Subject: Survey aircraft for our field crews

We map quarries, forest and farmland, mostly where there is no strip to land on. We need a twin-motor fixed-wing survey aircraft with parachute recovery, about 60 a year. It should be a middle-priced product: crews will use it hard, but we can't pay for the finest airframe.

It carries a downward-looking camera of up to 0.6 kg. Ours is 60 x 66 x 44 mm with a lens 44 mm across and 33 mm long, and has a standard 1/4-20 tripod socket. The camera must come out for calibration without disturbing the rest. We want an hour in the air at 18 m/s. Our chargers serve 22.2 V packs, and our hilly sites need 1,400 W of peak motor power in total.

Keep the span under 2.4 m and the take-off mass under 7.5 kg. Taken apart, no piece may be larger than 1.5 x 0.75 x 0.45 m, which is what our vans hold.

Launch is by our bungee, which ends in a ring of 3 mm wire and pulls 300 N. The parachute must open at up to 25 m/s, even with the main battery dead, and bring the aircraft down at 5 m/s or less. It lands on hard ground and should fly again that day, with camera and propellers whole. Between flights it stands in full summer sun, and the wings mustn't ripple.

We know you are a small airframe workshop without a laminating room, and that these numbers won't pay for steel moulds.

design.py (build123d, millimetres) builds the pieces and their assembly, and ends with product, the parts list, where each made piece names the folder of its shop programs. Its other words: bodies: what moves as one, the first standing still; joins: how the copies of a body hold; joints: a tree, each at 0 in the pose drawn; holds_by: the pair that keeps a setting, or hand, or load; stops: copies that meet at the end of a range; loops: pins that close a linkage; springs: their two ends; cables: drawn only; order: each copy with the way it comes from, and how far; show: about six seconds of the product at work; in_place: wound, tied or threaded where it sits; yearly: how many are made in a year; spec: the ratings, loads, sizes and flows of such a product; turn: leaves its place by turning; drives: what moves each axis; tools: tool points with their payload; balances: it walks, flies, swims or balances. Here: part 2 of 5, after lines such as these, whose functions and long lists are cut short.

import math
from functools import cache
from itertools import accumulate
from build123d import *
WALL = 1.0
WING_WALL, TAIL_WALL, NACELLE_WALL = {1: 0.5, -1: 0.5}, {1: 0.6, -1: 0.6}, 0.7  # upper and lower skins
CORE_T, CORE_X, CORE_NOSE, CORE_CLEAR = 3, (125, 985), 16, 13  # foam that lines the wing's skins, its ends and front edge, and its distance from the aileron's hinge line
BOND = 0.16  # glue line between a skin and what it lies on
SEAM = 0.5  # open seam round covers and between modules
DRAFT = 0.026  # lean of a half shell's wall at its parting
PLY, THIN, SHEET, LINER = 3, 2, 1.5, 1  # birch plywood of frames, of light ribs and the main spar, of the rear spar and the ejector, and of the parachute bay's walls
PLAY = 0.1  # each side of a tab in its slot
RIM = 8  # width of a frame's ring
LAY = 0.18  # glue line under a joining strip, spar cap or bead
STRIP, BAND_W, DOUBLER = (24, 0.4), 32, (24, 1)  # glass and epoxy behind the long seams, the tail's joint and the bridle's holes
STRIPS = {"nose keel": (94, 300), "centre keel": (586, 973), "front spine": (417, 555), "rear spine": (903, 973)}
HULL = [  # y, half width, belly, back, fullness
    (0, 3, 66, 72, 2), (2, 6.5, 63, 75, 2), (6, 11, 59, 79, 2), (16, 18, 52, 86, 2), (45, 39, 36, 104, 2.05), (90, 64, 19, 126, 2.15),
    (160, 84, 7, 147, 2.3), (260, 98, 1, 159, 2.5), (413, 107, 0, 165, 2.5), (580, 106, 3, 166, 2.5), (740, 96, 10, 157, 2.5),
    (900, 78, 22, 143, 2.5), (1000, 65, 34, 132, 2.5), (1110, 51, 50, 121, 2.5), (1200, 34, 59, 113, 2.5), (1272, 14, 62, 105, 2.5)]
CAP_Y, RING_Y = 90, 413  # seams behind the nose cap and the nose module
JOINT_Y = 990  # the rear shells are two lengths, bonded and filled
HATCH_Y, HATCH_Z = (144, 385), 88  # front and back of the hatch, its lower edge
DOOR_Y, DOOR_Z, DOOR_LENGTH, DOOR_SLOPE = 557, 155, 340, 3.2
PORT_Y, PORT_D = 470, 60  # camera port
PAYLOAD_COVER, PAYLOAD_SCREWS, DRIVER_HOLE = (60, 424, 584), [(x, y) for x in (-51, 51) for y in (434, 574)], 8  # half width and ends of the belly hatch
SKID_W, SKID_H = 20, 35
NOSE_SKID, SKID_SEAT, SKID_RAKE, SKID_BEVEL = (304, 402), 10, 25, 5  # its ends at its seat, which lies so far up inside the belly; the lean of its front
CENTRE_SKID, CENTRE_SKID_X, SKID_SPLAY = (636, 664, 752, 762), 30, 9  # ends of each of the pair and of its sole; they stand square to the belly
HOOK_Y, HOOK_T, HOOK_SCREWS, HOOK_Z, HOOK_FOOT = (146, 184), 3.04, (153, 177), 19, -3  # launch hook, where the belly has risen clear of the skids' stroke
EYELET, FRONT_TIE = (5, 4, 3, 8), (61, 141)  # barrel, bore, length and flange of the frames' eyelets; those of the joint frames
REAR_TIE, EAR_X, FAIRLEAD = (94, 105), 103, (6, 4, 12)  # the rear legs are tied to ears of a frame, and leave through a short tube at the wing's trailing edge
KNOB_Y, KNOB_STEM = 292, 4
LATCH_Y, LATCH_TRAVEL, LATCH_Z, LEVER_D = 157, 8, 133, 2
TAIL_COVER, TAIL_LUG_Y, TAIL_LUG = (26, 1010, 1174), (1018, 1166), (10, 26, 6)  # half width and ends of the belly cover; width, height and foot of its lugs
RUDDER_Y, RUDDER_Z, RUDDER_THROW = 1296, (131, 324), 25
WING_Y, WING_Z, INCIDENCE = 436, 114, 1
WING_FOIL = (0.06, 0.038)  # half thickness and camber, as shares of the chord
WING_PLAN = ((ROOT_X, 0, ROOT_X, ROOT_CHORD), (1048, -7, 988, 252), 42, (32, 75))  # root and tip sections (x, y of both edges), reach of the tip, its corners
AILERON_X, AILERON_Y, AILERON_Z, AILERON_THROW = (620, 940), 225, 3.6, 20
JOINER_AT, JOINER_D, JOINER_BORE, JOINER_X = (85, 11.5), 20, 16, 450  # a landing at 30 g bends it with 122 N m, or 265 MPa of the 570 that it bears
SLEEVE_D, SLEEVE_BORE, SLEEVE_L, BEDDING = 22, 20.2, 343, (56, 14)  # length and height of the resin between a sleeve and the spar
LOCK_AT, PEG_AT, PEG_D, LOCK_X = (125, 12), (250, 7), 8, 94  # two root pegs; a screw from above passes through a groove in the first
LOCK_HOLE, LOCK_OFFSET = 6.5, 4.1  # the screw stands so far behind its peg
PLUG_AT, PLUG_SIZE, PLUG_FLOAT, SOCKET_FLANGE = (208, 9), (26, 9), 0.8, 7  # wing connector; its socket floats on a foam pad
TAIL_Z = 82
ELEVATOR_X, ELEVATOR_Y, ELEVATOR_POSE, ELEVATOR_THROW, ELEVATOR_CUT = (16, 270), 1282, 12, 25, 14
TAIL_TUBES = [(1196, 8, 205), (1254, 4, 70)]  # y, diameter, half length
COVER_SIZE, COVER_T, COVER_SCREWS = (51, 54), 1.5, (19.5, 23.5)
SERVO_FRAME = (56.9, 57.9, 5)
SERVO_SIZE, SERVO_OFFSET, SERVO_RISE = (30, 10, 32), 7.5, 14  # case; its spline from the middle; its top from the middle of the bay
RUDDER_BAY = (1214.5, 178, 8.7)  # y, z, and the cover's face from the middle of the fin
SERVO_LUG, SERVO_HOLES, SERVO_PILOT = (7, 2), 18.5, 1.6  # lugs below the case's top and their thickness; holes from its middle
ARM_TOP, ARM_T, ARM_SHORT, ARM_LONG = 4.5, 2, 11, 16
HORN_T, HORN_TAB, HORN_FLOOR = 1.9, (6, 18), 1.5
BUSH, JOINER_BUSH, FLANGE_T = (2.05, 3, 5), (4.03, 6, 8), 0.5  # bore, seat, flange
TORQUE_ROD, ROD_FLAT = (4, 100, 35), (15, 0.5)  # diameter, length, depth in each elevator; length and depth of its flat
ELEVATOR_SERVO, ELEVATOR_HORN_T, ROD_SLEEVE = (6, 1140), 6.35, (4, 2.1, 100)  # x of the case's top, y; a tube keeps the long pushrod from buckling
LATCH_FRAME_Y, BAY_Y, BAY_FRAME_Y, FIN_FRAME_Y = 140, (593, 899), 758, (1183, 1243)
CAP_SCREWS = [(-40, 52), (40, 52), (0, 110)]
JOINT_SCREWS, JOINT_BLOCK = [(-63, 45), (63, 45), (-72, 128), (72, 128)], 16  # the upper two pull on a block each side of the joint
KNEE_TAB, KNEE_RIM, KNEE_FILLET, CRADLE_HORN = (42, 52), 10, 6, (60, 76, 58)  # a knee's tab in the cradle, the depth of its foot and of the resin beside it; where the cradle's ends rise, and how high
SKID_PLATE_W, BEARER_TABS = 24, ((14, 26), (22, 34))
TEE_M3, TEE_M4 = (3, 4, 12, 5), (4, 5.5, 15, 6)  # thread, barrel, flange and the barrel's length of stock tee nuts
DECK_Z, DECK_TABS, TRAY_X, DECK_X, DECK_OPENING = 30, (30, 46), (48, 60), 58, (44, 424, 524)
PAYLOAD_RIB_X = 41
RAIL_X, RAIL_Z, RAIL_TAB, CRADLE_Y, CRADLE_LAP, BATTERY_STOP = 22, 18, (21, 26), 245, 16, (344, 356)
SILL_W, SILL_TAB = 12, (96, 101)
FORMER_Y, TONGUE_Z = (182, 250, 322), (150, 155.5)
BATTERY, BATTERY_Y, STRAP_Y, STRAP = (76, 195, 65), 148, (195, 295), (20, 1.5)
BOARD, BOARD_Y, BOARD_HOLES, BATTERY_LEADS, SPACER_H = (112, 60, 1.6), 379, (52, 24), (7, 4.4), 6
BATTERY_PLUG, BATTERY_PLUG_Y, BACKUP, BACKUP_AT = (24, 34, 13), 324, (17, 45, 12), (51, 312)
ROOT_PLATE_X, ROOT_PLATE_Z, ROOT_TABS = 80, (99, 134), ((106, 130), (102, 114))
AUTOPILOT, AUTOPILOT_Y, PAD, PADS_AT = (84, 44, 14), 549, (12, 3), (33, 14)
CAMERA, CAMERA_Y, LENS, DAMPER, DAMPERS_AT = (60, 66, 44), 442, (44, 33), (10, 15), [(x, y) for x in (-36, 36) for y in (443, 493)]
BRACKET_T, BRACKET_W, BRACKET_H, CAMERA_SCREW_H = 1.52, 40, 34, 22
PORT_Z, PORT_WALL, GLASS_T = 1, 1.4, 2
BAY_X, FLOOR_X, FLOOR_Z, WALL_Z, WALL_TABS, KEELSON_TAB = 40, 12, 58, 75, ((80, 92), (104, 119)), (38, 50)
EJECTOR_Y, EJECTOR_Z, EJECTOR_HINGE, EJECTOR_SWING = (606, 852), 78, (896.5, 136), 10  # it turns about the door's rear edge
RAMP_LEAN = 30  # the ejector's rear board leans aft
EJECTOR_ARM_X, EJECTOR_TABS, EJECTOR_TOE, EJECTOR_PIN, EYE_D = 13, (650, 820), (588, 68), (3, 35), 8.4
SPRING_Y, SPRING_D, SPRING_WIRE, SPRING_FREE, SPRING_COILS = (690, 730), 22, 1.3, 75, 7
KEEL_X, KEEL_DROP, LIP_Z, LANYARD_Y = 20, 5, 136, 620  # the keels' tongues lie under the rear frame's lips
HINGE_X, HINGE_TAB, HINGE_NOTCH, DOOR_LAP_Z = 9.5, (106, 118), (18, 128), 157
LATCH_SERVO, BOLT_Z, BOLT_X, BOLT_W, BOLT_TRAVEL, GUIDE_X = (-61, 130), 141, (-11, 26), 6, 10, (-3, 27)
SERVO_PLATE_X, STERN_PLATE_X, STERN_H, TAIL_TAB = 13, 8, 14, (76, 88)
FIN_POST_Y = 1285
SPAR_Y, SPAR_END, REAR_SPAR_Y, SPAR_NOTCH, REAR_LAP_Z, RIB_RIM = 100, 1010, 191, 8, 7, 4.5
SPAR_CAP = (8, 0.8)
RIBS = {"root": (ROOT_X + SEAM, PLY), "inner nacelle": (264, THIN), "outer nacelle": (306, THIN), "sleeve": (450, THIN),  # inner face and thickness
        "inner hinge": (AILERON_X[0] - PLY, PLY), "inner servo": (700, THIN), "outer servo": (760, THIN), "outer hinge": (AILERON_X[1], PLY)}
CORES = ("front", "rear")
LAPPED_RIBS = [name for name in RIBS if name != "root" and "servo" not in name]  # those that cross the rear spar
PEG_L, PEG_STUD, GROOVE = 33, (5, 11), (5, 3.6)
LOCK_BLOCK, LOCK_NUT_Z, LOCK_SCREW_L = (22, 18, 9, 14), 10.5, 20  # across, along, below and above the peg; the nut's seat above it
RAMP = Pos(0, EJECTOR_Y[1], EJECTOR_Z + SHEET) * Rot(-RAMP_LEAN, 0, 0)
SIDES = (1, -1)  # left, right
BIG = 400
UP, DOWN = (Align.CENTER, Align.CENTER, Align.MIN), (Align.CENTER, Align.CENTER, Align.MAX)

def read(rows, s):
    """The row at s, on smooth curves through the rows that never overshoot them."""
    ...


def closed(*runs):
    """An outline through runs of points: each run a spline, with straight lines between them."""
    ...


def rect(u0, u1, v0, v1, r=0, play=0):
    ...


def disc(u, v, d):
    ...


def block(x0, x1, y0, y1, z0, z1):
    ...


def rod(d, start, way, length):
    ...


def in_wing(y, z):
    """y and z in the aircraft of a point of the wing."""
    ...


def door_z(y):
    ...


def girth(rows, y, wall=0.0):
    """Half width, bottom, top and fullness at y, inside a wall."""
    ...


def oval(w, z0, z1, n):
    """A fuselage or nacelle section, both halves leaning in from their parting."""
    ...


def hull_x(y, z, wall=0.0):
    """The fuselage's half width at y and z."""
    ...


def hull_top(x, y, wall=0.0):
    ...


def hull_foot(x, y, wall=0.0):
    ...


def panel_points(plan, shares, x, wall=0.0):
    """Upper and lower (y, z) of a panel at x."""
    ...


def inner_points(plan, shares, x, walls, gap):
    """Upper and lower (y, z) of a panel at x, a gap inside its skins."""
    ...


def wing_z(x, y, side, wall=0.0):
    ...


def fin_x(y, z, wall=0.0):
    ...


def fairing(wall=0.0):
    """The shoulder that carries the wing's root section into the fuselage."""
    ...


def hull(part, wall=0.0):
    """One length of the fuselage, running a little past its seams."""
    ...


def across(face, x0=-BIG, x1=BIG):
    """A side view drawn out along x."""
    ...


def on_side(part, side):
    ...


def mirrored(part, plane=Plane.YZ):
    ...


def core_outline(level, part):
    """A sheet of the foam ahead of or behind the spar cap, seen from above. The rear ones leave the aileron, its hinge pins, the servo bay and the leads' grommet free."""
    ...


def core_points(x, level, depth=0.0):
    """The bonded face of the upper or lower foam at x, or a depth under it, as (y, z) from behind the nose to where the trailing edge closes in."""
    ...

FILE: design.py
def make_elevator_horn():
    """About the torque rod, its eye on +x.."""
    with BuildPart() as horn:
        with BuildSketch():
            with BuildLine():
                Polyline((-4, -4), (ARM_SHORT + 3, -4), (ARM_SHORT + 3, 3), (4, 3), (4, 7), (-4, 7), close=True)
            make_face()
            fillet(vertices(), 1.8)
        extrude(amount=ELEVATOR_HORN_T)
        add([rod(JOINER_BUSH[0], (0, 0, 0), (0, 0, 1), ELEVATOR_HORN_T), rod(2, (ARM_SHORT, 0, 0), (0, 0, 1), ELEVATOR_HORN_T),
             rod(3, (0, 0, ELEVATOR_HORN_T / 2), (0, 1, 0), 8)], mode=Mode.SUBTRACT)
    return horn.part


def make_torque_rod():
    """Ties the elevator halves, which are bonded on its ends."""
    with BuildPart() as bar:
        Cylinder(TORQUE_ROD[0] / 2, TORQUE_ROD[1])
        chamfer(bar.edges().filter_by(GeomType.CIRCLE), 0.4)
        add(block(-BIG, BIG, TORQUE_ROD[0] / 2 - ROD_FLAT[1], BIG, *middle(0, ROD_FLAT[0])), mode=Mode.SUBTRACT)
    return bar.part


def make_bush(sizes=BUSH):
    """Its flange takes the end thrust.."""
    bore, seat, flange = (d / 2 for d in sizes)
    with BuildPart() as bush:
        with BuildSketch(Plane.XZ):
            Polygon((bore, -FLANGE_T), (flange, -FLANGE_T), (flange, 0), (seat, 0), (seat, PLY - 0.2), (seat - 0.2, PLY), (bore, PLY), align=None)
        revolve(axis=Axis.Z)
    return bush.part


def cover_screws():
    return [(u * COVER_SCREWS[0], v * COVER_SCREWS[1]) for u in SIDES for v in SIDES]


def make_servo_cover():
    """Carries the servo on two posts."""
    inside, seat = SERVO_SIZE[1] / 2 + PLAY, SERVO_RISE - SERVO_LUG[0]
    with BuildPart() as cover:
        with BuildSketch(Plane.XZ.offset(-inside)):
            RectangleRounded(*COVER_SIZE, 3)
            with Locations((0, SERVO_RISE + ARM_TOP - ARM_T / 2)):
                Rectangle(32, ARM_T + 1.4, mode=Mode.SUBTRACT)
            with Locations(*cover_screws()):
                Circle(1.25, mode=Mode.SUBTRACT)
        extrude(amount=-COVER_T)
        for side in SIDES:
            add(block(side * (SERVO_SIZE[0] / 2 + 0.3), side * (SERVO_HOLES + 3.3), -4, inside, seat - 7, seat))
            add(rod(SERVO_PILOT, (side * SERVO_HOLES, 0, seat), (0, 0, -1), 7), mode=Mode.SUBTRACT)
    return cover.part


def make_servo_frame():
    """Bonded between two ribs or frames."""
    with BuildPart() as frame:
        with BuildSketch(Plane.XZ.offset(-SERVO_SIZE[1] / 2 - PLAY)):
            RectangleRounded(*SERVO_FRAME[:2], 3)
            RectangleRounded(2 * SERVO_HOLES + 9, 2 * COVER_SCREWS[1] - 7, 1, mode=Mode.SUBTRACT)
            with Locations(*cover_screws()):
                Circle(SERVO_PILOT / 2, mode=Mode.SUBTRACT)
        extrude(amount=SERVO_FRAME[2])
    return frame.part


# ================================================================ fuselage frames, drawn flat
def ring(y, inset=0.0, thick=PLY, rows=HULL, wall=WALL):
    """The room inside the skin for a frame that begins at y, as (x, z)."""
    a, b = (girth(rows, v, wall + BOND) for v in (y, y + thick))
    return Face(oval(min(a[0], b[0]) - inset, max(a[1], b[1]) + inset, min(a[2], b[2]) - inset, min(a[3], b[3])))


def strip_ring(y):
    """The room inside the joining strips."""
    return ring(y, wall=WALL + LAY + STRIP[1] + PLAY - BOND)


def keel_notch(y):
    """Lets the keel's joining strip pass a frame."""
    return (rect(*middle(0, STRIP[0]), -1, girth(HULL, y)[1] + RIM, play=2 * PLAY) - strip_ring(y)).faces()[0]


def keel_line(y0, y1):
    """The top of the keel's joining strip under a keelson, as (y, z)."""
    return [(y, girth(HULL, y, WALL + LAY + STRIP[1] + PLAY)[1] + DRAFT * (HOOK_T / 2 + THIN)) for y in (y0 + (y1 - y0) * k / 8 for k in range(9))]


def window(y, x0, x1, z0, z1, inset=RIM):
    return (ring(y, inset) & rect(x0, x1, z0, z1, 3)).faces()[0]


def slots(us, vs, sides=SIDES):
    """Slots for tabs that span us, on both sides of the middle, and vs."""
    return [rect(side * us[0], side * us[1], *vs, play=PLAY) for side in sides]


def span(a, thick):
    return a, a + thick


def middle(a, width):
    return a - width / 2, a + width / 2


def rail_slots():
    """For the battery tray's rails."""
    return slots(span(RAIL_X, PLY), RAIL_TAB)


def bearer_slots(k):
    return slots(middle(CENTRE_SKID_X, PLY), BEARER_TABS[k])


def make_nut_pad(nut):
    """Thickens the plywood under a tee nut to the length of its barrel."""
    return make_tube(nut[2], nut[1] + PLAY, PLY)


def make_cap_frame(y):
    """The ring in the nose cap, or the frame that it is screwed to."""
    with BuildPart() as frame:
        with BuildSketch():
            add(ring(y))
            add(ring(y, RIM + 2) - [disc(*at, 22) for at in CAP_SCREWS], mode=Mode.SUBTRACT)
            with Locations(*CAP_SCREWS):
                Circle((TEE_M3[1] + (PLAY if y < CAP_Y else 0.4)) / 2, mode=Mode.SUBTRACT)
        extrude(amount=PLY)
    return frame.part


def make_latch_frame():
    y = LATCH_FRAME_Y
    with BuildPart() as frame:
        with BuildSketch():
            add(ring(y))
            add([window(y, -BIG, BIG, 42, LATCH_Z - 7), disc(0, LATCH_Z, 3), *slots(DECK_TABS, span(DECK_Z, PLY)), *rail_slots(),
                 *slots(span(HOOK_T / 2, THIN), RAIL_TAB), keel_notch(y)], mode=Mode.SUBTRACT)
        extrude(amount=PLY)
    return frame.part


def make_joint_frame():
    """One closes the nose module, the other begins the centre section. The front bridle legs pass through eyelets in both."""
    y = RING_Y - PLY
    with BuildPart() as frame:
        with BuildSketch():
            add(ring(y, thick=2 * PLY))
            add([rect(-53, 53, 40, 143, 10), rect(-PLY / 2, PLY / 2, TONGUE_Z[0] - 1, TONGUE_Z[1], play=0.4), *slots(DECK_TABS, span(DECK_Z, PLY)), *rail_slots(),
                 *slots(SILL_TAB, (HATCH_Z - PLY, HATCH_Z)), *slots(span(ROOT_PLATE_X, PLY), ROOT_TABS[0]), *(disc(*at, TEE_M4[1] + PLAY) for at in JOINT_SCREWS)], mode=Mode.SUBTRACT)
            add([rect(*middle(0, SKID_PLATE_W), *span(SKID_SEAT, PLY), play=PLAY), rect(*middle(0, HOOK_T + 2 * THIN), SKID_SEAT, RAIL_TAB[1], play=PLAY)], mode=Mode.SUBTRACT)
            for side in SIDES:
                add([rect(side * 60, side * 91, 55, 98, 6), window(y, side * 31, side * BIG, 0, 24), disc(side * FRONT_TIE[0], FRONT_TIE[1], EYELET[0] + PLAY)], mode=Mode.SUBTRACT)
        extrude(amount=PLY)
    return frame.part


def knee_foot(rise=0):
    """Where a knee's outer face meets the skin, as (y, z)."""
    y0, y1 = CRADLE_Y + PLY, RING_Y - PLY
    return [(y, hull_foot(ROOT_PLATE_X + PLY, y, WALL + BOND) + rise) for y in (y0 + (y1 - y0) * k / 6 for k in range(7))]


def make_nose_knee():
    """A tie from an upper joint screw down to the battery's cradle, with a foot that is filleted to the skin. It lies in line with the root plate behind the joint,
    so the nose's 2.4 kg, 290 N a screw as the canopy opens, load neither frame across its face: 7 MPa in the tie, 0.6 MPa in the foot's bond."""
    y0, y1, top = CRADLE_Y + PLY, RING_Y - PLY, JOINT_SCREWS[-1][1] + JOINT_BLOCK / 2
    foot, under = knee_foot(), ROOT_TABS[0][0] - 2
    with BuildPart() as knee:
        with BuildSketch() as outline:
            add(Face(closed(foot, [(y1, foot[-1][1] + KNEE_RIM)], [(y0 + KNEE_RIM, foot[0][1] + KNEE_RIM - 2)], [(y1 - 2 * JOINT_BLOCK, under)], [(y1, under)], [(y1, top)],
                            [(y1 - JOINT_BLOCK - 2, top)], [(y0, KNEE_TAB[1] + 2)])))
            fillet(outline.vertices().sort_by_distance((y0 + KNEE_RIM, foot[0][1] + KNEE_RIM))[0], 4)
            add([rect(CRADLE_Y, y0, *KNEE_TAB), rect(y1, RING_Y, *ROOT_TABS[0])])
        extrude(amount=PLY)
    return knee.part


@cache
def make_knee_fillet(side=1):
    """Resin in the wedge between a knee's foot and the skin."""
    if side < 0:
        return mirrored(make_knee_fillet())
    with BuildPart() as resin_fillet:
        add(across(Face(closed(knee_foot(KNEE_FILLET), knee_foot(-KNEE_FILLET)[::-1])), ROOT_PLATE_X + PLY))
        add(hull("front", WALL + LAY), mode=Mode.INTERSECT)
    return resin_fillet.part


def make_joint_block():
    """Bonded to a knee or a root plate with its grain upright, along x; an upper joint screw passes through it."""
    with BuildPart() as cube:
        Box(JOINT_BLOCK, JOINT_BLOCK, JOINT_BLOCK, align=UP)
        Hole((TEE_M4[1] + PLAY) / 2)
    return cube.part


def bay_top(y):
    return door_z(y) - KEEL_DROP - 2


def pack_top(y):
    return door_z(y) - KEEL_DROP - 1


def bay_slots():
    """The walls' tabs lie against the inner side of these, which are as narrow as the laser cuts."""
    return [slot for tab in WALL_TABS for slot in slots(span(BAY_X, THIN), tab)]


def ejector_stop(y):
    """The height of the ejector's arms at y when it has swung up."""
    (y0, z0), swing = EJECTOR_HINGE, math.radians(EJECTOR_SWING)
    return z0 + (y0 - y) * math.tan(swing) + (EJECTOR_Z - z0) / math.cos(swing)


def servo_seat(at, way):
    """The opening and two screw holes for a servo whose spline is at 'at', its near end toward 'way'."""
    place = Pos(*at) * Rot(0, 0, way) * Pos(-SERVO_OFFSET, 0)
    return [face.moved(place) for face in (rect(*middle(0, SERVO_SIZE[0]), *middle(0, SERVO_SIZE[1]), play=0.15), *(disc(side * SERVO_HOLES, 0, 2.2) for side in SIDES))]


def make_bay_front_frame():
    """The ejector's toes run in its window, and stop on the top of it."""
    y = BAY_Y[0] - PLY
    with BuildPart() as frame:
        with BuildSketch():
            add(ring(y))
            add([rect(-BIG, BIG, bay_top(y) + 1, BIG), rect(-33, 33, EJECTOR_TOE[1] - 2, ejector_stop(y), 10), *bay_slots(), *slots(DECK_TABS, span(DECK_Z, PLY)),
                 *slots(span(ROOT_PLATE_X, PLY), ROOT_PLATE_Z), *servo_seat(LATCH_SERVO, 90), rect(49, 72, 101, 138, 6), keel_notch(y)], mode=Mode.SUBTRACT)
            add([rect(-FLOOR_X, FLOOR_X, *span(FLOOR_Z, THIN), play=PLAY), rect(*middle(0, PLY), *KEELSON_TAB, play=PLAY), *bearer_slots(0)], mode=Mode.SUBTRACT)
            for side in SIDES:
                add([window(y, side * 48, side * BIG, 40, 93), window(y, side * 8, side * 23, 0, 30), rect(side * 12, side * 40, 39, 53, 5)], mode=Mode.SUBTRACT)
        extrude(amount=PLY)
    return frame.part


def frame_ear(y):
    """The room inside the left root fairing, as (x, z)."""
    plane = Plane.XZ.offset(-y)
    return plane.to_local_coords((fairing(WALL + BOND) & plane * rect(ROOT_PLATE_X, EAR_X, 0, BIG)).faces()[0])


def make_bay_middle_frame():
    """Its ears reach into the wing's fairings, beside the root plates. The rear bridle legs are tied through them and run straight to the release, so no skin takes their 285 N."""
    y, ear = BAY_FRAME_Y, frame_ear(BAY_FRAME_Y + PLY)
    with BuildPart() as frame:
        with BuildSketch():
            add([ring(y), *(on_side(ear, side) for side in SIDES)])
            add([rect(-BIG, BIG, bay_top(y), BIG), rect(-BAY_X - LINER, BAY_X + LINER, FLOOR_Z, BIG, play=PLAY), rect(*middle(0, PLY), KEELSON_TAB[1], BIG, play=PLAY),
                 *slots(span(ROOT_PLATE_X, PLY), ROOT_TABS[1]), *bearer_slots(1), keel_notch(y)], mode=Mode.SUBTRACT)
            for side in SIDES:
                add([window(y, side * 48, side * BIG, 0, 94), window(y, side * 7, side * 23, 0, 48), rect(side * 48, side * 70, 104, 126, 6),
                     disc(side * REAR_TIE[0], REAR_TIE[1], EYELET[0] + PLAY)], mode=Mode.SUBTRACT)
        extrude(amount=PLY)
    return frame.part


def make_bay_rear_frame():
    """Backs the skin behind the door, whose tongues lie under the lips of its notch."""
    y, (notch, foot) = BAY_Y[1], HINGE_NOTCH
    with BuildPart() as frame:
        with BuildSketch():
            add(ring(y))
            add([rect(-notch, notch, foot, BIG), *slots(span(HINGE_X, PLY), (HINGE_TAB[1], BIG)), rect(*middle(0, 2 * (KEEL_X + PLY + 0.3)), foot, LIP_Z),
                 window(y, -33, 33, 0, 108), *bay_slots(), *(window(y, side * 47, side * BIG, 0, BIG) for side in SIDES), keel_notch(y)], mode=Mode.SUBTRACT)
        extrude(amount=PLY)
    return frame.part


def make_tail_joint_frame():
    y = JOINT_Y - PLY / 2
    with BuildPart() as frame:
        with BuildSketch():
            add(strip_ring(y))
            add([*slots(span(HINGE_X, PLY), HINGE_TAB), *slots(span(SERVO_PLATE_X, PLY), TAIL_TAB, (1,)), window(y, -26, 26, 0, 68), rect(-26, 7, 74, 99, 6),
                 *(window(y, side * 32, side * BIG, 0, BIG) for side in SIDES)], mode=Mode.SUBTRACT)
        extrude(amount=PLY)
    return frame.part


def fin_strip(y, thick, z0, z1):
    """The room inside the fin for an upright spar, as (x, z)."""
    edge = [(min(fin_x(v, z, WALL + BOND) for v in (y, y + thick)), z) for z in (z0 + (z1 - z0) * k / 14 for k in range(15))]
    return Face(closed(edge, [(-x, z) for x, z in edge[::-1]]))


def make_fin_frame(k):
    """A frame of the tail cone that runs on as a spar of the fin."""
    y = FIN_FRAME_Y[k]
    with BuildPart() as frame:
        with BuildSketch():
            add(ring(y))
            add(fin_strip(y, PLY, 104, (RUDDER_BAY[1] + 36, RUDDER_Z[1] + 7)[k]))
            add(rect(-6, 6, 66, 77, 1.5), mode=Mode.SUBTRACT)
            if k:
                add([*slots(span(STERN_PLATE_X, PLY), middle(TAIL_Z, STERN_H)), *(rect(-1.5, 1.5, z, z + PLY, play=PLAY) for z in (RUDDER_Z[0] - PLY, RUDDER_Z[1]))], mode=Mode.SUBTRACT)
            else:
                add([*slots(span(STERN_PLATE_X, PLY), TAIL_TAB), *slots(span(SERVO_PLATE_X, PLY), TAIL_TAB, (1,)), rect(-14, 14, 94, 106, 4)], mode=Mode.SUBTRACT)
        extrude(amount=PLY)
    return frame.part


def make_fin_post():
    with BuildPart() as post:
        with BuildSketch():
            add(fin_strip(FIN_POST_Y, THIN, *RUDDER_Z))
        extrude(amount=THIN)
    return post.part


def make_fin_rib(k):
    """Below or above the rudder, with the seat of its hinge bush."""
    z, y0 = (RUDDER_Z[0] - PLY, RUDDER_Z[1])[k], FIN_FRAME_Y[1] + PLY
    edge = [(min(fin_x(y, v, WALL + BOND) for v in (z, z + PLY)), y) for y in (y0 + (RUDDER_Y + (5, 30)[k] - y0) * i / 4 for i in range(5))]
    with BuildPart() as rib:
        with BuildSketch():
            add([Face(closed(edge, [(-x, y) for x, y in edge[::-1]])), rect(-1.5, 1.5, y0 - PLY, y0)])
            add(disc(0, RUDDER_Y, BUSH[1] + PLAY), mode=Mode.SUBTRACT)
        extrude(amount=PLY)
    return rib.part


def make_servo_plate():
    y0, y1 = JOINT_Y + PLY / 2, FIN_FRAME_Y[0]
    with BuildPart() as plate:
        with BuildSketch():
            add([rect(y0, y1, *middle(TAIL_Z, 24)), rect(y0 - PLY, y1 + PLY, *TAIL_TAB), rect(*middle(TAIL_LUG_Y[0] - 2, 16), 48, TAIL_Z, 3)])
            add([*servo_seat((ELEVATOR_SERVO[1], TAIL_Z), 0), rect(y0 + 10, ELEVATOR_SERVO[1] - 42, *middle(TAIL_Z, 11), 5)], mode=Mode.SUBTRACT)
        extrude(amount=PLY)
    return plate.part


def make_cover_lug():
    """Bonded to the servo plate; the tail cover is screwed to its foot."""
    width, high, foot = TAIL_LUG
    with BuildPart() as lug:
        with BuildSketch(Plane.XZ):
            Polygon((-3, 0), (3, 0), (SERVO_PLATE_X, 2), (SERVO_PLATE_X, high), (SERVO_PLATE_X - 3, high), (SERVO_PLATE_X - 3, foot + 3), (SERVO_PLATE_X - 6, foot), (-4, foot), (-4, 1), align=None)
        extrude(amount=width / 2, both=True)
        add(rod(SERVO_PILOT, (0, 0, 0), (0, 0, 1), foot), mode=Mode.SUBTRACT)
    return lug.part


def make_stern_plate():
    """Carries the tailplane's tubes and the elevator's torque rod."""
    y0 = FIN_FRAME_Y[0] + PLY
    with BuildPart() as plate:
        with BuildSketch():
            add([rect(y0, ELEVATOR_Y, *middle(TAIL_Z, STERN_H)), rect(y0 - PLY, y0, *TAIL_TAB), disc(ELEVATOR_Y, TAIL_Z, STERN_H)])
            add([disc(ELEVATOR_Y, TAIL_Z, JOINER_BUSH[1] + PLAY), *(disc(y, TAIL_Z, d + PLAY) for y, d, _ in TAIL_TUBES)], mode=Mode.SUBTRACT)
        extrude(amount=PLY)
    return plate.part


def board_holes():
    return [(u * BOARD_HOLES[0], v * BOARD_HOLES[1]) for u in SIDES for v in SIDES]


def make_battery_tray():
    y0, y1, (front, rear) = LATCH_FRAME_Y + PLY, RING_Y - PLY, TRAY_X
    with BuildPart() as tray:
        with BuildSketch():
            add([rect(-front, front, y0, y1), rect(-rear, rear, BACKUP_AT[1] - BACKUP[1] / 2, y1), *(rect(side * DECK_TABS[0], side * DECK_TABS[1], y0 - PLY, y1 + PLY) for side in SIDES)])
            add([rect(side * BATTERY[0] / 2, side * (BATTERY[0] / 2 + 3), *middle(y, STRAP[0] + 2), play=PLAY) for side in SIDES for y in STRAP_Y], mode=Mode.SUBTRACT)
            add([*(disc(x, BOARD_Y + y, TEE_M3[1] + PLAY) for x, y in board_holes()), *slots(span(RAIL_X, PLY), BATTERY_STOP)], mode=Mode.SUBTRACT)
            for side in SIDES:
                add([rect(side * 6, side * 19, y, y + 56, 5) for y in (152, 216, 280, 346)], mode=Mode.SUBTRACT)
                add([rect(side * 29, side * 42, a, b, 5) for a, b in ((152, 177), (213, 277), (313, 343), (351, 402))], mode=Mode.SUBTRACT)
        extrude(amount=PLY)
    return tray.part


def make_tray_rail():
    """Its lug stands through the tray and stops the battery at launch."""
    y0, y1 = LATCH_FRAME_Y + PLY, RING_Y - PLY
    with BuildPart() as rail:
        with BuildSketch():
            add([rect(y0, y1, RAIL_Z, DECK_Z), rect(y0 - PLY, y1 + PLY, *RAIL_TAB), rect(*BATTERY_STOP, DECK_Z, DECK_Z + 6), rect(*span(BATTERY_STOP[0], 4), DECK_Z, DECK_Z + 12)])
            add([rect(*middle(y, STRAP[0] + 2), DECK_Z - 2, DECK_Z) for y in STRAP_Y], mode=Mode.SUBTRACT)
        extrude(amount=PLY)
    return rail.part


def make_nose_keelson():
    """Two of them hold the launch hook between them, and stand on the nose skid's plate under the battery."""
    y0, step, y1, seat = LATCH_FRAME_Y + PLY, STRIPS["nose keel"][1], RING_Y - PLY, SKID_SEAT + PLY
    with BuildPart() as keelson:
        with BuildSketch():
            add([Face(closed(keel_line(y0, step), [(step, seat)], [(y1, seat)], [(y1, DECK_Z)], [(y0, DECK_Z)])), rect(y0 - PLY, y0, *RAIL_TAB), rect(y1, RING_Y, seat, RAIL_TAB[1])])
            add([*(rect(*middle(y, STRAP[0] + 2), DECK_Z - 2, DECK_Z) for y in STRAP_Y), rect(*span(CRADLE_Y, PLY), 0, CRADLE_LAP, play=PLAY),
                 *(disc(y, HOOK_Z, 3 + PLAY) for y in HOOK_SCREWS), *(disc(y, 16, 13) for y in (204, 226, 268))], mode=Mode.SUBTRACT)
        extrude(amount=THIN)
    return keelson.part


def make_skid_plate():
    """The nose skid's seat, and the keelsons' lower flange; its end lies in the joint frame."""
    with BuildPart() as plate:
        with BuildSketch():
            add(rect(*middle(0, SKID_PLATE_W), STRIPS["nose keel"][1], RING_Y))
        extrude(amount=PLY)
    return plate.part

def make_launch_hook():
    """Takes the 3 mm wire ring of a bungee or catapult, 300 N, which drops off aft."""
    (y0, y1), foot, root = HOOK_Y, HOOK_FOOT, HOOK_Z - 10
    with BuildPart() as hook:
        with BuildSketch() as outline:
            Polygon((y0, HOOK_Z + 6), (y0, root), (y0 + 6, foot), (y0 + 27, foot), (y0 + 27, foot + 4), (y0 + 15, foot + 5), (y0 + 15, root), (y1, root), (y1, HOOK_Z + 6), align=None)
            fillet(outline.vertices(), 1.8)
            add([disc(y, HOOK_Z, 3.2) for y in HOOK_SCREWS], mode=Mode.SUBTRACT)
        extrude(amount=HOOK_T)
    return hook.part


# The skids are polypropylene foam, 45 high or more, and pack solid after 31 mm. The nose skid gives at 0.7 MPa or 1.2 kN and the softer pair at 0.2 MPa or 0.8 kN,
# which balance about the centre of mass. They stop 6.8 kg at 4.1 m/s, 57 J, in 29 mm at 30 g, with the hook 3 mm and the belly 6 mm off hard ground.
# The propellers' discs reach below the belly, so the aircraft lands with its blades parked level.
def nose_skid_section():
    """As (x, z) from its seat."""
    half, sole = SKID_W / 2, -SKID_SEAT - SKID_H
    return [(half, 0), (-half, 0), (-half, sole + SKID_BEVEL), (SKID_BEVEL - half, sole), (half - SKID_BEVEL, sole), (half, sole + SKID_BEVEL)]


def make_nose_skid():
    """From the front of its seat."""
    with BuildPart() as skid:
        with BuildSketch(Plane.XZ):
            Polygon(*nose_skid_section(), align=None)
        extrude(amount=NOSE_SKID[0] - NOSE_SKID[1])
        split(bisect_by=Plane.ZX.rotated((SKID_RAKE, 0, 0)))
    return skid.part


def skid_root():
    """The belly's height over the middle of a centre skid."""
    return hull_foot(CENTRE_SKID_X, sum(CENTRE_SKID[1:3]) / 2)


def make_centre_skid():
    """From the belly over its middle. The pair stands wide enough to keep the wing tips off the ground."""
    (y0, front, rear, y1), splay = CENTRE_SKID, math.radians(SKID_SPLAY)
    top = [(y, (hull_foot(CENTRE_SKID_X, y) - skid_root()) * math.cos(splay)) for y in (y0 + (y1 - y0) * k / 4 for k in range(5))]
    sole = (SKID_W / 2 * math.sin(splay) - SKID_H - skid_root()) / math.cos(splay)
    with BuildPart() as skid:
        with BuildSketch() as outline:
            add(Face(closed(top, [(rear, sole)], [(front, sole)])))
            fillet(outline.vertices().group_by(Axis.Y)[0], 10)
        extrude(amount=SKID_W)
    return skid.part


def make_skid_bearer():
    """Over a centre skid, between two frames of the parachute bay."""
    y0, y1, (front, rear) = BAY_Y[0], BAY_FRAME_Y, BEARER_TABS
    foot = [(y, hull_foot(CENTRE_SKID_X + PLY / 2, y, WALL + LAY + STRIP[1] + PLAY)) for y in (y0 + (y1 - y0) * k / 4 for k in range(5))]
    with BuildPart() as bearer:
        with BuildSketch():
            add([Face(closed(foot, [(y1, rear[1] + 2)], [(sum(CENTRE_SKID[1:3]) / 2, rear[1] + 6)], [(y0, front[1])])), rect(y0 - PLY, y0, *front), rect(y1, y1 + PLY, *rear)])
        extrude(amount=PLY)
    return bearer.part


def make_battery_cradle():
    """Under the middle of the rails, it takes their share of the battery's weight to the keelsons, and to the knees at its ends."""
    y, (x0, x1, top) = CRADLE_Y, CRADLE_HORN
    with BuildPart() as cradle:
        with BuildSketch():
            add(ring(y))
            Polygon((-x0, DECK_Z), (x0, DECK_Z), (x1, top), (BIG, top), (BIG, BIG), (-BIG, BIG), (-BIG, top), (-x1, top), align=None, mode=Mode.SUBTRACT)
            add([*slots(span(RAIL_X, PLY), (RAIL_Z + PLAY, BIG)), *slots(span(HOOK_T / 2, THIN), (CRADLE_LAP + PLAY, BIG)), *slots(span(ROOT_PLATE_X, PLY), KNEE_TAB), keel_notch(y)], mode=Mode.SUBTRACT)
        extrude(amount=PLY)
    return cradle.part


def sill_x(y):
    return min(hull_x(y, z, WALL + BOND) for z in (HATCH_Z - PLY, HATCH_Z))


def make_sill():
    """Stiffens the hatch opening, and the hatch stands on it."""
    y0, y1 = LATCH_FRAME_Y + PLY, RING_Y - PLY
    edge = [(sill_x(y), y) for y in (y0 + (y1 - y0) * k / 12 for k in range(13))]
    with BuildPart() as sill:
        with BuildSketch():
            add([Face(closed(edge, [(x - SILL_W, y) for x, y in edge[::-1]])), rect(*SILL_TAB, y1, y1 + PLY)])
        extrude(amount=PLY)
    return sill.part


def make_hatch_former(k):
    """The first carries the latch; the others stand on the sills and locate the hatch between them."""
    y = FORMER_Y[k]
    with BuildPart() as former:
        with BuildSketch():
            add(ring(y))
            add([ring(y, RIM - 1), rect(-BIG, BIG, -1, HATCH_Z + 4 if k else 122)], mode=Mode.SUBTRACT)
            if k:
                x = sill_x(y)
                add([rect(side * (x - a), side * (x - b), HATCH_Z - drop, HATCH_Z + 10) for side in SIDES for a, b, drop in ((17, 3, 0), (17, SILL_W + 0.7, 5))])
            else:
                add(rect(-7, 7, LATCH_Z - 6, LATCH_Z + 12))
        extrude(amount=PLY)
    return former.part


def make_hatch_tongue():
    y0, y1 = FORMER_Y[2] + PLY, HATCH_Y[1] - 2
    top = [(y, hull_top(PLY / 2, y, WALL + BOND)) for y in (y0 + (y1 - y0) * k / 3 for k in range(4))]
    with BuildPart() as tongue:
        with BuildSketch():
            add(Face(closed(top, [(y1 + 6, TONGUE_Z[1])], [(RING_Y, TONGUE_Z[1])], [(RING_Y + 1, TONGUE_Z[1] - 1.5)], [(RING_Y + 1, TONGUE_Z[0])], [(y0, TONGUE_Z[0])])))
        extrude(amount=PLY)
    return tongue.part


def make_hatch_knob():
    """A low wing to lift the hatch by."""
    with BuildPart() as knob:
        with BuildSketch(Plane.XY.offset(1.5)):
            SlotOverall(15, 4)
            Circle(3.5)
        extrude(amount=3)
        Cylinder(3.5, 1.5, align=UP)
        Cylinder(KNOB_STEM / 2, 3, align=DOWN)
    return knob.part


def make_camera_deck():
    """Frames the belly hatch. The payload's tray is screwed up against it, and the autopilot stays on its rear part."""
    y0, y1 = RING_Y + PLY, BAY_Y[0] - PLY
    with BuildPart() as deck:
        with BuildSketch():
            add([rect(-DECK_X, DECK_X, y0, y1), *(rect(side * DECK_TABS[0], side * DECK_TABS[1], y0 - PLY, y1 + PLY) for side in SIDES)])
            add([rect(-DECK_OPENING[0], *DECK_OPENING, 4), *(disc(*at, TEE_M3[1] + PLAY) for at in PAYLOAD_SCREWS)], mode=Mode.SUBTRACT)
        extrude(amount=PLY)
    return deck.part


def make_payload_tray():
    """Carries the camera; the barrels of the deck's nuts locate it."""
    half, y0, y1 = PAYLOAD_COVER
    with BuildPart() as tray:
        with BuildSketch():
            add(rect(3 - half, half - 3, y0 + 3, y1 - 3, 4))
            add([disc(0, PORT_Y, LENS[0] + 8), rect(-38, 38, 504, 525, 8), rect(-24, 24, *middle(AUTOPILOT_Y + 2, 38), 8), *(disc(*at, 3.4) for at in DAMPERS_AT),
                 *(disc(*at, TEE_M3[1] + 0.3) for at in PAYLOAD_SCREWS)], mode=Mode.SUBTRACT)
            add([rect(side * (PAYLOAD_RIB_X + 5), side * BIG, y0 + 26, y1 - 26, 6) for side in SIDES], mode=Mode.SUBTRACT)
        extrude(amount=PLY)
    return tray.part


def make_payload_rib():
    """Between the payload's tray and its cover."""
    y0, y1, top = PAYLOAD_COVER[1] + 4, PAYLOAD_COVER[2] - 4, DECK_Z - PLY
    foot = [(y, hull_foot(PAYLOAD_RIB_X + THIN, y, WALL + BOND)) for y in (y0 + (y1 - y0) * k / 4 for k in range(5))]
    with BuildPart() as rib:
        with BuildSketch():
            add(Face(closed(foot, [(y1, top)], [(y0, top)])))
            add([rect(y, y + 40, 13, top - 5, 4) for y in (y0 + 8, y0 + 56, y0 + 104)], mode=Mode.SUBTRACT)
        extrude(amount=THIN)
    return rib.part


def bracket_base():
    """The flat foot of the camera's bracket, up to its bend."""
    (x, y0), (_, y1) = DAMPERS_AT[0], DAMPERS_AT[-1]
    with BuildSketch() as base:
        add([rect(x - 6, 6 - x, y0 - 6, y1 + 7, 4), rect(*middle(0, BRACKET_W), y1, CAMERA_Y + CAMERA[1] - BRACKET_T)])
        add([disc(0, PORT_Y, LENS[0] + 4), *(disc(*at, 3.4) for at in DAMPERS_AT)], mode=Mode.SUBTRACT)
    return base.face()


def make_camera_bracket():
    y, t = CAMERA_Y + CAMERA[1], BRACKET_T
    with BuildPart() as bracket:
        extrude(bracket_base(), t)
        with BuildSketch(Plane.YZ):
            with Locations((y - t, 2 * t)):
                Circle(2 * t)
                Circle(t, mode=Mode.SUBTRACT)
            add(rect(y - t, y + t, 0, 2 * t), mode=Mode.INTERSECT)
            add(rect(y, y + t, 2 * t, BRACKET_H))
        extrude(amount=BRACKET_W / 2, both=True)
        add(rod(6.6, (0, y, t + CAMERA_SCREW_H), (0, 1, 0), t), mode=Mode.SUBTRACT)  # for the camera's 1/4-20 UNC screw
    return bracket.part


def make_port_frame():
    r, h = PORT_D / 2 - 0.2, DECK_Z - PLY - PORT_Z
    with BuildPart() as frame:
        with BuildSketch(Plane.XZ):
            Polygon((r - 5, 0), (r, 0), (r, h), (r - PORT_WALL, h), (r - PORT_WALL, PORT_WALL), (r - 5, PORT_WALL), align=None)
        revolve(axis=Axis.Z)
    return frame.part


def plug_outline(grow):
    return rect(*middle(PLUG_AT[0], PLUG_SIZE[0] + 2 * grow), *middle(PLUG_AT[1], PLUG_SIZE[1] + 2 * grow), 1.5 + grow)


def make_root_plate():
    """Carries the wing's sleeve, pegs and socket, and one of the radios; its front end takes the pull of an upper joint screw."""
    y0, y1, y2, (z0, z1) = RING_Y + PLY, BAY_Y[0] - PLY, BAY_FRAME_Y, ROOT_PLATE_Z
    with BuildPart() as plate:
        with BuildSketch():
            Polygon((y0, z0), (y2, z0), (y2, 118), (665, z1), (y1, z1), (y1, z1 + 4), (545, z1 + 7), (500, z1 + 7), (y0, JOINT_SCREWS[-1][1] + JOINT_BLOCK / 2), align=None)
            add([rect(y0 - PLY, y0, *ROOT_TABS[0]), rect(y2, y2 + PLY, *ROOT_TABS[1])])
            add([disc(*in_wing(*JOINER_AT), SLEEVE_D + 2 * PLAY), *(disc(*in_wing(*at), PEG_D + 0.3) for at in (LOCK_AT, PEG_AT)),
                 plug_outline(2 + PLUG_FLOAT).moved(Pos(WING_Y, WING_Z) * Rot(0, 0, -INCIDENCE)), rect(440, 498, 108, 122, 6), rect(600, 618, 107, 126, 5), rect(700, 745, 105, 114, 4)], mode=Mode.SUBTRACT)
        extrude(amount=PLY)
    return plate.part


def make_foam_pad(size=(PAD[0], PAD[0])):
    with BuildPart() as pad:
        with BuildSketch():
            RectangleRounded(*size, 1)
        extrude(amount=PAD[1])
    return pad.part


def make_socket_pad():
    """Lets the wing's socket float, so that it finds its plug and carries none of the wing's load."""
    with BuildPart() as pad:
        with BuildSketch():
            add(plug_outline(SOCKET_FLANGE).moved(Pos(-PLUG_AT[0], -PLUG_AT[1])))
            add(plug_outline(2 + PLUG_FLOAT).moved(Pos(-PLUG_AT[0], -PLUG_AT[1])), mode=Mode.SUBTRACT)
        extrude(amount=PAD[1])
    return pad.part


def make_lock_block():
    """About the front root peg. The lock screw is a cotter in the peg's groove, and clamps only this block. Its nylon-insert nut lies above the peg, so the thread lifts it all the way:
    after 10 mm its tip has left the groove, its head stands 5 mm out of the skin, and it is still captive in the nut."""
    across_, along, below, above = LOCK_BLOCK
    flats, high = M3_NYLOC[1] + 0.3, sum(M3_NYLOC[2:]) + 0.3
    with BuildPart() as lock:
        add(block(*middle(0, across_), *middle(LOCK_OFFSET / 2, along), -below, above))
        add(rod(PEG_D + 0.3, (-across_, 0, 0), (1, 0, 0), 2 * across_), mode=Mode.SUBTRACT)
        chamfer(lock.edges().filter_by(GeomType.CIRCLE), 0.8)
        add(rod(3.3, (0, LOCK_OFFSET, -below), (0, 0, 1), below + above), mode=Mode.SUBTRACT)
        with BuildSketch(Plane.XY.offset(LOCK_NUT_Z)):
            with Locations((0, LOCK_OFFSET)):
                RegularPolygon(flats / 2, 6, major_radius=False, rotation=30)
            add(rect(*middle(0, flats), LOCK_OFFSET, along))
        extrude(amount=-high, mode=Mode.SUBTRACT)
    return lock.part


# ================================================================ parachute bay
# The servo draws the bolt; the sprung ejector tips pack and door up by 10 degrees, which stands the door's front edge 60 mm into the wind.
# The wind rolls the door over its rear edge, with nothing in the way of its tongues, and takes it off. Its 0.6 m lanyard draws out the pilot chute, which opens on a 1.6 m bridle,
# 0.8 m behind the tail. That pulls aft with 29 N on the front of the bag: 19 N along the ejector's ramp, against 9 N of friction and weight. The bag slides out and strips from the canopy.
def make_bay_wall():
    y0, y1 = BAY_Y
    with BuildPart() as wall:
        with BuildSketch():
            Polygon((y0, WALL_Z), (y1, WALL_Z), (y1, bay_top(y1)), (y0, bay_top(y0)), align=None)
            add([rect(y0 - PLY, y1 + PLY, *tab) for tab in WALL_TABS])
        extrude(amount=LINER)
    return wall.part


def make_bay_keelson():
    """Carries the springs' floor."""
    y0, y1 = BAY_Y[0], BAY_FRAME_Y
    with BuildPart() as keelson:
        with BuildSketch():
            add([Face(closed(keel_line(y0, y1), [(y1, FLOOR_Z)], [(y0, FLOOR_Z)])), rect(y0 - PLY, y0, *KEELSON_TAB), rect(y1, y1 + PLY, KEELSON_TAB[1], FLOOR_Z)])
            add([disc(y, 35, 28) for y in (619, 657, 695, 733)], mode=Mode.SUBTRACT)
        extrude(amount=PLY)
    return keelson.part


def make_bay_floor():
    with BuildPart() as floor:
        with BuildSketch():
            add(rect(-FLOOR_X, FLOOR_X, BAY_Y[0] - PLY, BAY_FRAME_Y + PLY))
        extrude(amount=THIN)
    return floor.part


def make_ejector_plate():
    with BuildPart() as plate:
        with BuildSketch():
            add(rect(SEAM - BAY_X, BAY_X - SEAM, *EJECTOR_Y))
            add([slot for y in EJECTOR_TABS for slot in slots(span(EJECTOR_ARM_X, PLY), middle(y, 20))], mode=Mode.SUBTRACT)
            with Locations((0, sum(EJECTOR_Y) / 2)):
                with GridLocations(56, 23, 2, 10):
                    Circle(8, mode=Mode.SUBTRACT)
        extrude(amount=SHEET)
    return plate.part


def ramp_length():
    """Up to the door's keels."""
    lean, slope = math.radians(RAMP_LEAN), math.radians(DOOR_SLOPE)
    return (door_z(EJECTOR_Y[1]) - KEEL_DROP - EJECTOR_Z - SHEET) * math.cos(slope) / math.cos(lean - slope)


def on_ramp(up, behind):
    """y and z of a point so far up the rear board's face, and behind it."""
    return tuple((RAMP * Pos(0, behind, up)).position)[1:]


def make_ejector_board(k):
    """The front of the pack's box, or the ramp at its back. The door's keels lie on it, so that the springs press on the door and not on the canopy."""
    high = ramp_length() if k else door_z(EJECTOR_Y[0] + SHEET) - KEEL_DROP - EJECTOR_Z - SHEET
    with BuildPart() as board:
        with BuildSketch() as outline:
            add(rect(SEAM - BAY_X, BAY_X - SEAM, 0, high))
            fillet(outline.vertices().group_by(Axis.Y)[-1], 8)
        extrude(amount=SHEET)
    return board.part


def make_ejector_arm():
    """Its eye turns on the hinge pin, its posts back both boards, and its toe stops in the front frame."""
    (y0, y1), (toe, sole), (y, z), top = EJECTOR_Y, EJECTOR_TOE, EJECTOR_HINGE, EJECTOR_Z
    foot, head = (on_ramp(up, SHEET) for up in (-1, ramp_length() - 4))
    with BuildPart() as arm:
        with BuildSketch():
            Polygon((toe, sole), (SPRING_Y[0], top - 14), (SPRING_Y[1], top - 14), (y1 + 8, top - 9), (head[0] + 10, head[1] - 6), (y + 1, z - 4), (y - 3, z + 2.5), head, foot, (y1 - 2, top),
                    (y0, top), (y0, z), (y0 - 4, z), (y0 - 6, top), (toe, top), align=None)
            add([disc(y, z, EYE_D), *(rect(*middle(at, 20), *span(top, SHEET)) for at in EJECTOR_TABS)])
            add(disc(y, z, EJECTOR_PIN[0] + 0.3), mode=Mode.SUBTRACT)
        extrude(amount=PLY)
    return arm.part


def make_spring_seat():
    with BuildPart() as seat:
        with BuildSketch():
            Circle(SPRING_D / 2 - SPRING_WIRE - SEAM)
            Circle(4, mode=Mode.SUBTRACT)
        extrude(amount=PLY)
    return seat.part


def make_ejector_spring():
    with BuildPart() as spring:
        with BuildSketch():
            Circle(SPRING_D / 2)
            Circle(SPRING_D / 2 - SPRING_WIRE, mode=Mode.SUBTRACT)
        extrude(amount=EJECTOR_Z - FLOOR_Z - THIN)
    return spring.part


def make_hinge_plate():
    """Carries the ejector's pin, and ties the bay to the tail's joint frame."""
    y0, y1, (y, z) = BAY_Y[1] + PLY, JOINT_Y - PLY / 2, EJECTOR_HINGE
    with BuildPart() as plate:
        with BuildSketch():
            Polygon((y0, HINGE_TAB[1] - 3), (y1, HINGE_TAB[0] - 2), (y1, HINGE_TAB[1] + 2), (y0, z + 3), (y, z + 3), (y, z - 3), (y0 - PLY, z - 6), (y0 - PLY, HINGE_TAB[1]), (y0, HINGE_TAB[1]), align=None)
            add([disc(y, z, EYE_D), rect(y1, y1 + PLY, *HINGE_TAB)])
            add(disc(y, z, EJECTOR_PIN[0] + PLAY), mode=Mode.SUBTRACT)
        extrude(amount=PLY)
    return plate.part


def make_door_keel():
    """Stiffens the door and ends in a short tongue under a lip of the rear frame. The tongue lies within 13 mm of the door's rear edge."""
    y0, y1, tip = DOOR_Y + 6, EJECTOR_HINGE[0] - SEAM, BAY_Y[1] + PLY
    top = [(v, hull_top(KEEL_X + PLY, v, WALL + BOND)) for v in (y0 + (y1 - y0) * k / 12 for k in range(13))]
    with BuildPart() as keel:
        with BuildSketch() as outline:
            add(Face(closed(top, [(y1, LIP_Z - PLAY)], [(tip, LIP_Z - PLAY)], [(tip, door_z(tip) - KEEL_DROP)], [(y0, door_z(y0) - KEEL_DROP)])))
            for k, radius in ((0, 3), (-1, 1)):
                fillet(outline.vertices().group_by(Axis.X)[-1].sort_by(Axis.Y)[k], radius)
            add([disc(LANYARD_Y, door_z(LANYARD_Y), 3), rect(BAY_Y[0] - PLY, BAY_Y[0], 0, DOOR_LAP_Z, play=PLAY)], mode=Mode.SUBTRACT)
        extrude(amount=PLY)
    return keel.part


def make_door_former():
    """Ties both keels together and bears on the bay's front frame, so that the one catch holds the door's whole width down."""
    y = BAY_Y[0] - PLY
    with BuildPart() as former:
        with BuildSketch():
            add(ring(y))
            add(rect(*middle(0, 2 * hull_x(y, door_z(y), WALL) - 10), bay_top(y) + 1 + PLAY, BIG), mode=Mode.INTERSECT)
            add(slots(span(KEEL_X, PLY), (DOOR_LAP_Z + PLAY, BIG)), mode=Mode.SUBTRACT)
        extrude(amount=PLY)
    return former.part


def bolt_y():
    """Front and back of the door's bolt."""
    return span(BAY_Y[0] - PLY - SERVO_LUG[0] - ARM_TOP, HORN_T)


def make_door_catch():
    y = sum(bolt_y()) / 2
    with BuildPart() as catch:
        with BuildSketch():
            add(rect(*middle(y, 15), BOLT_Z - 8, door_z(y) + 5, 2))
            add(rect(*middle(y, HORN_T + 0.8), BOLT_Z - BOLT_W / 2 - PLAY, BOLT_Z + BOLT_W / 2 + SEAM), mode=Mode.SUBTRACT)
        extrude(amount=PLY)
    return catch.part


def make_door_bolt():
    """Its head stops on the guide; its tip is bevelled to find the catch."""
    x0, x1 = BOLT_X
    with BuildPart() as bolt:
        with BuildSketch() as outline:
            add(rect(x0, x1, *middle(0, BOLT_W)))
            chamfer(outline.vertices().group_by(Axis.X)[-1], 1)
            add(rect(x0 - 4, GUIDE_X[0], -5, 5, 1))
            add(disc(x0, 0, 2.2), mode=Mode.SUBTRACT)
        extrude(amount=HORN_T)
    return bolt.part


def make_bolt_guide():
    back, (y0, y1) = BAY_Y[0] - PLY, bolt_y()
    with BuildPart() as guide:
        add(block(*GUIDE_X, y0 - 3, back, *middle(BOLT_Z, 12)))
        add([block(KEEL_X - PLY - 0.7, KEEL_X + 0.7, 0, back - 2, 0, BIG), block(-BIG, BIG, y0 - 0.25, y1 + 0.25, *middle(BOLT_Z, BOLT_W + 0.5))], mode=Mode.SUBTRACT)
    return guide.part


# ================================================================ ribs, spars and motor mounts, drawn flat
def rib_outline(plan, shares, x, walls, end):
    """The room inside the skins at x, as (y, z), from behind the leading edge's strip or bead back to y = end."""
    upper, lower = ([p for p in points[3:] if p[0] < end - 12] + [tuple(read(points, end))] for points in inner_points(plan, shares, x, walls, BOND))
    return Face(closed(upper, lower[::-1]))


def rib_window(x, y0, y1):
    upper, lower = ([(y, wing_z(x, y, side, WING_WALL[side]) - side * (CORE_T + RIB_RIM)) for y in (y0, (y0 + y1) / 2, y1)] for side in SIDES)
    face = Face(closed(upper, lower[::-1]))
    return face.fillet_2d(1.5, face.vertices())


def core_notches(x, thick):
    """What the skins' foam takes from a rib, as (y, z)."""
    notches = []
    for level in SIDES:
        inner = core_points(x + thick, level, CORE_T + PLAY)
        beyond = Face(closed(inner, [(inner[-1][0], level * BIG)], [(inner[0][0], level * BIG)]))
        for part in CORES:
            for sheet in (core_outline(level, part) & rect(x, x + thick, -BIG, BIG)).faces():
                box = sheet.bounding_box()
                notches += (beyond & rect(box.min.Y, box.max.Y, -BIG, BIG, play=PLAY)).faces()
    return notches


def lap_z(x):
    """Where a rib's slit ends and the main spar's shallow notch begins."""
    return round(wing_z(x, SPAR_Y, 1, WING_WALL[1]) - SPAR_NOTCH)


def cap_y():
    return middle(SPAR_Y + THIN / 2, SPAR_CAP[0])


def cap_z(x, level, depth=0.0):
    """The outer face of the upper or lower spar cap, or a depth under it."""
    return level * (min(level * wing_z(x, y, level, WING_WALL[level] + LAY) for y in cap_y()) - depth)


def cap_line(level, depth=0.0):
    x0 = sum(RIBS["root"])
    return [(x, cap_z(x, level, depth)) for x in (x0 + (SPAR_END - x0) * k / 10 for k in range(11))]


def make_wing_rib(name):
    x, thick = RIBS[name]
    chord = panel_points(WING_PLAN, WING_FOIL, x + thick)[0][-1][0]
    notches = core_notches(x, thick) if x > CORE_X[0] else []
    end = REAR_SPAR_Y if "servo" in name else chord - 18 if name == "root" or "hinge" in name else 0.86 * chord
    with BuildPart() as rib:
        with BuildSketch():
            add(rib_outline(WING_PLAN, WING_FOIL, x + thick, WING_WALL, end))
            add(rib_window(x, 22, 66 if x < JOINER_X + 1 else SPAR_Y - 9), mode=Mode.SUBTRACT)
            if x < JOINER_X + 1:
                add(disc(*JOINER_AT, SLEEVE_D + 2 * PLAY), mode=Mode.SUBTRACT)
            if name == "root":
                add([plug_outline(PLAY), rib_window(x, 142, 182), *(disc(*at, PEG_STUD[0] + 0.2) for at in (LOCK_AT, PEG_AT))], mode=Mode.SUBTRACT)
            else:
                add([rect(SPAR_Y, SPAR_Y + THIN, -20, lap_z(x) - PLAY, play=PLAY), rib_window(x, SPAR_Y + 11, REAR_SPAR_Y - 9)], mode=Mode.SUBTRACT)
                add([rect(*cap_y(), cap_z(x, level, SPAR_CAP[1]), level * BIG, play=PLAY) for level in SIDES] + notches, mode=Mode.SUBTRACT)
            if name in LAPPED_RIBS:
                add(rect(REAR_SPAR_Y, REAR_SPAR_Y + SHEET, -20, REAR_LAP_Z - PLAY, play=PLAY), mode=Mode.SUBTRACT)
                add(disc(AILERON_Y, AILERON_Z, BUSH[1] + PLAY) if "hinge" in name else rib_window(x, REAR_SPAR_Y + 9, 0.74 * chord), mode=Mode.SUBTRACT)
        extrude(amount=thick)
    return rib.part


def spar_outline(x0, x1, y, thick):
    """The room between the skins' foams, as (x, z)."""
    xs = [x0 + (x1 - x0) * k / 10 for k in range(11)]
    upper, lower = ([(x, side * min(side * read(core_points(x, side, CORE_T + PLAY), v)[1] for v in (y, y + thick))) for x in xs] for side in SIDES)
    return Face(closed(upper, lower[::-1]))


def make_main_spar():
    """The web between the two carbon caps; it is whole where the joiner's load comes in."""
    upper, lower = (cap_line(level, SPAR_CAP[1] + PLAY) for level in SIDES)
    with BuildPart() as spar:
        with BuildSketch():
            add(Face(closed(upper, lower[::-1])))
            add([rect(x, x + thick, lap_z(x) + PLAY, 50, play=PLAY) for name, (x, thick) in RIBS.items() if name != "root"], mode=Mode.SUBTRACT)
            add([rect(x, x + 42, *middle(10, 13), 6) for x in (515, 565, 640, 710, 775, 830, 885, 955)], mode=Mode.SUBTRACT)
        extrude(amount=THIN)
    return spar.part


def make_spar_cap(level):
    """Runs unbroken from root to tip over the ribs. The pair bears 180 N m, and at the joiner's end meets 17 N m in a gust of 4 g and 32 N m in a landing."""
    with BuildPart() as cap:
        with BuildSketch():
            add(Face(closed(cap_line(level), cap_line(level, SPAR_CAP[1])[::-1])))
        extrude(amount=SPAR_CAP[0])
    return cap.part


def make_sleeve_bedding():
    """Resin that ties each end of a wing's sleeve to the spar."""
    with BuildPart() as bedding:
        with BuildSketch(Plane.YZ):
            add(rect(JOINER_AT[0], SPAR_Y, *middle(JOINER_AT[1], BEDDING[1])))
            add(disc(*JOINER_AT, SLEEVE_D + PLAY), mode=Mode.SUBTRACT)
        extrude(amount=BEDDING[0] / 2, both=True)
    return bedding.part


def make_rear_spar():
    """Halves the skins' panels from the root outward; the wing's leads pass through its first window."""
    with BuildPart() as spar:
        with BuildSketch():
            add(spar_outline(sum(RIBS["root"]), AILERON_X[1] + 10, REAR_SPAR_Y, SHEET))
            add([rect(*span(*RIBS[name]), REAR_LAP_Z + PLAY, 50, play=PLAY) for name in LAPPED_RIBS], mode=Mode.SUBTRACT)
            for x0, x1 in ((128, 208), (216, 256), (316, 374), (382, 442), (460, 530), (538, 608)):
                add(rect(x0, x1, *(wing_z(x1, REAR_SPAR_Y, level) - level * (CORE_T + RIB_RIM) for level in SIDES), 3), mode=Mode.SUBTRACT)
        extrude(amount=SHEET)
    return spar.part


def make_sleeve_plug():
    """Keeps the joiner in the middle."""
    with BuildPart() as plug:
        Cylinder(JOINER_D / 2, PLY, align=UP)
    return plug.part
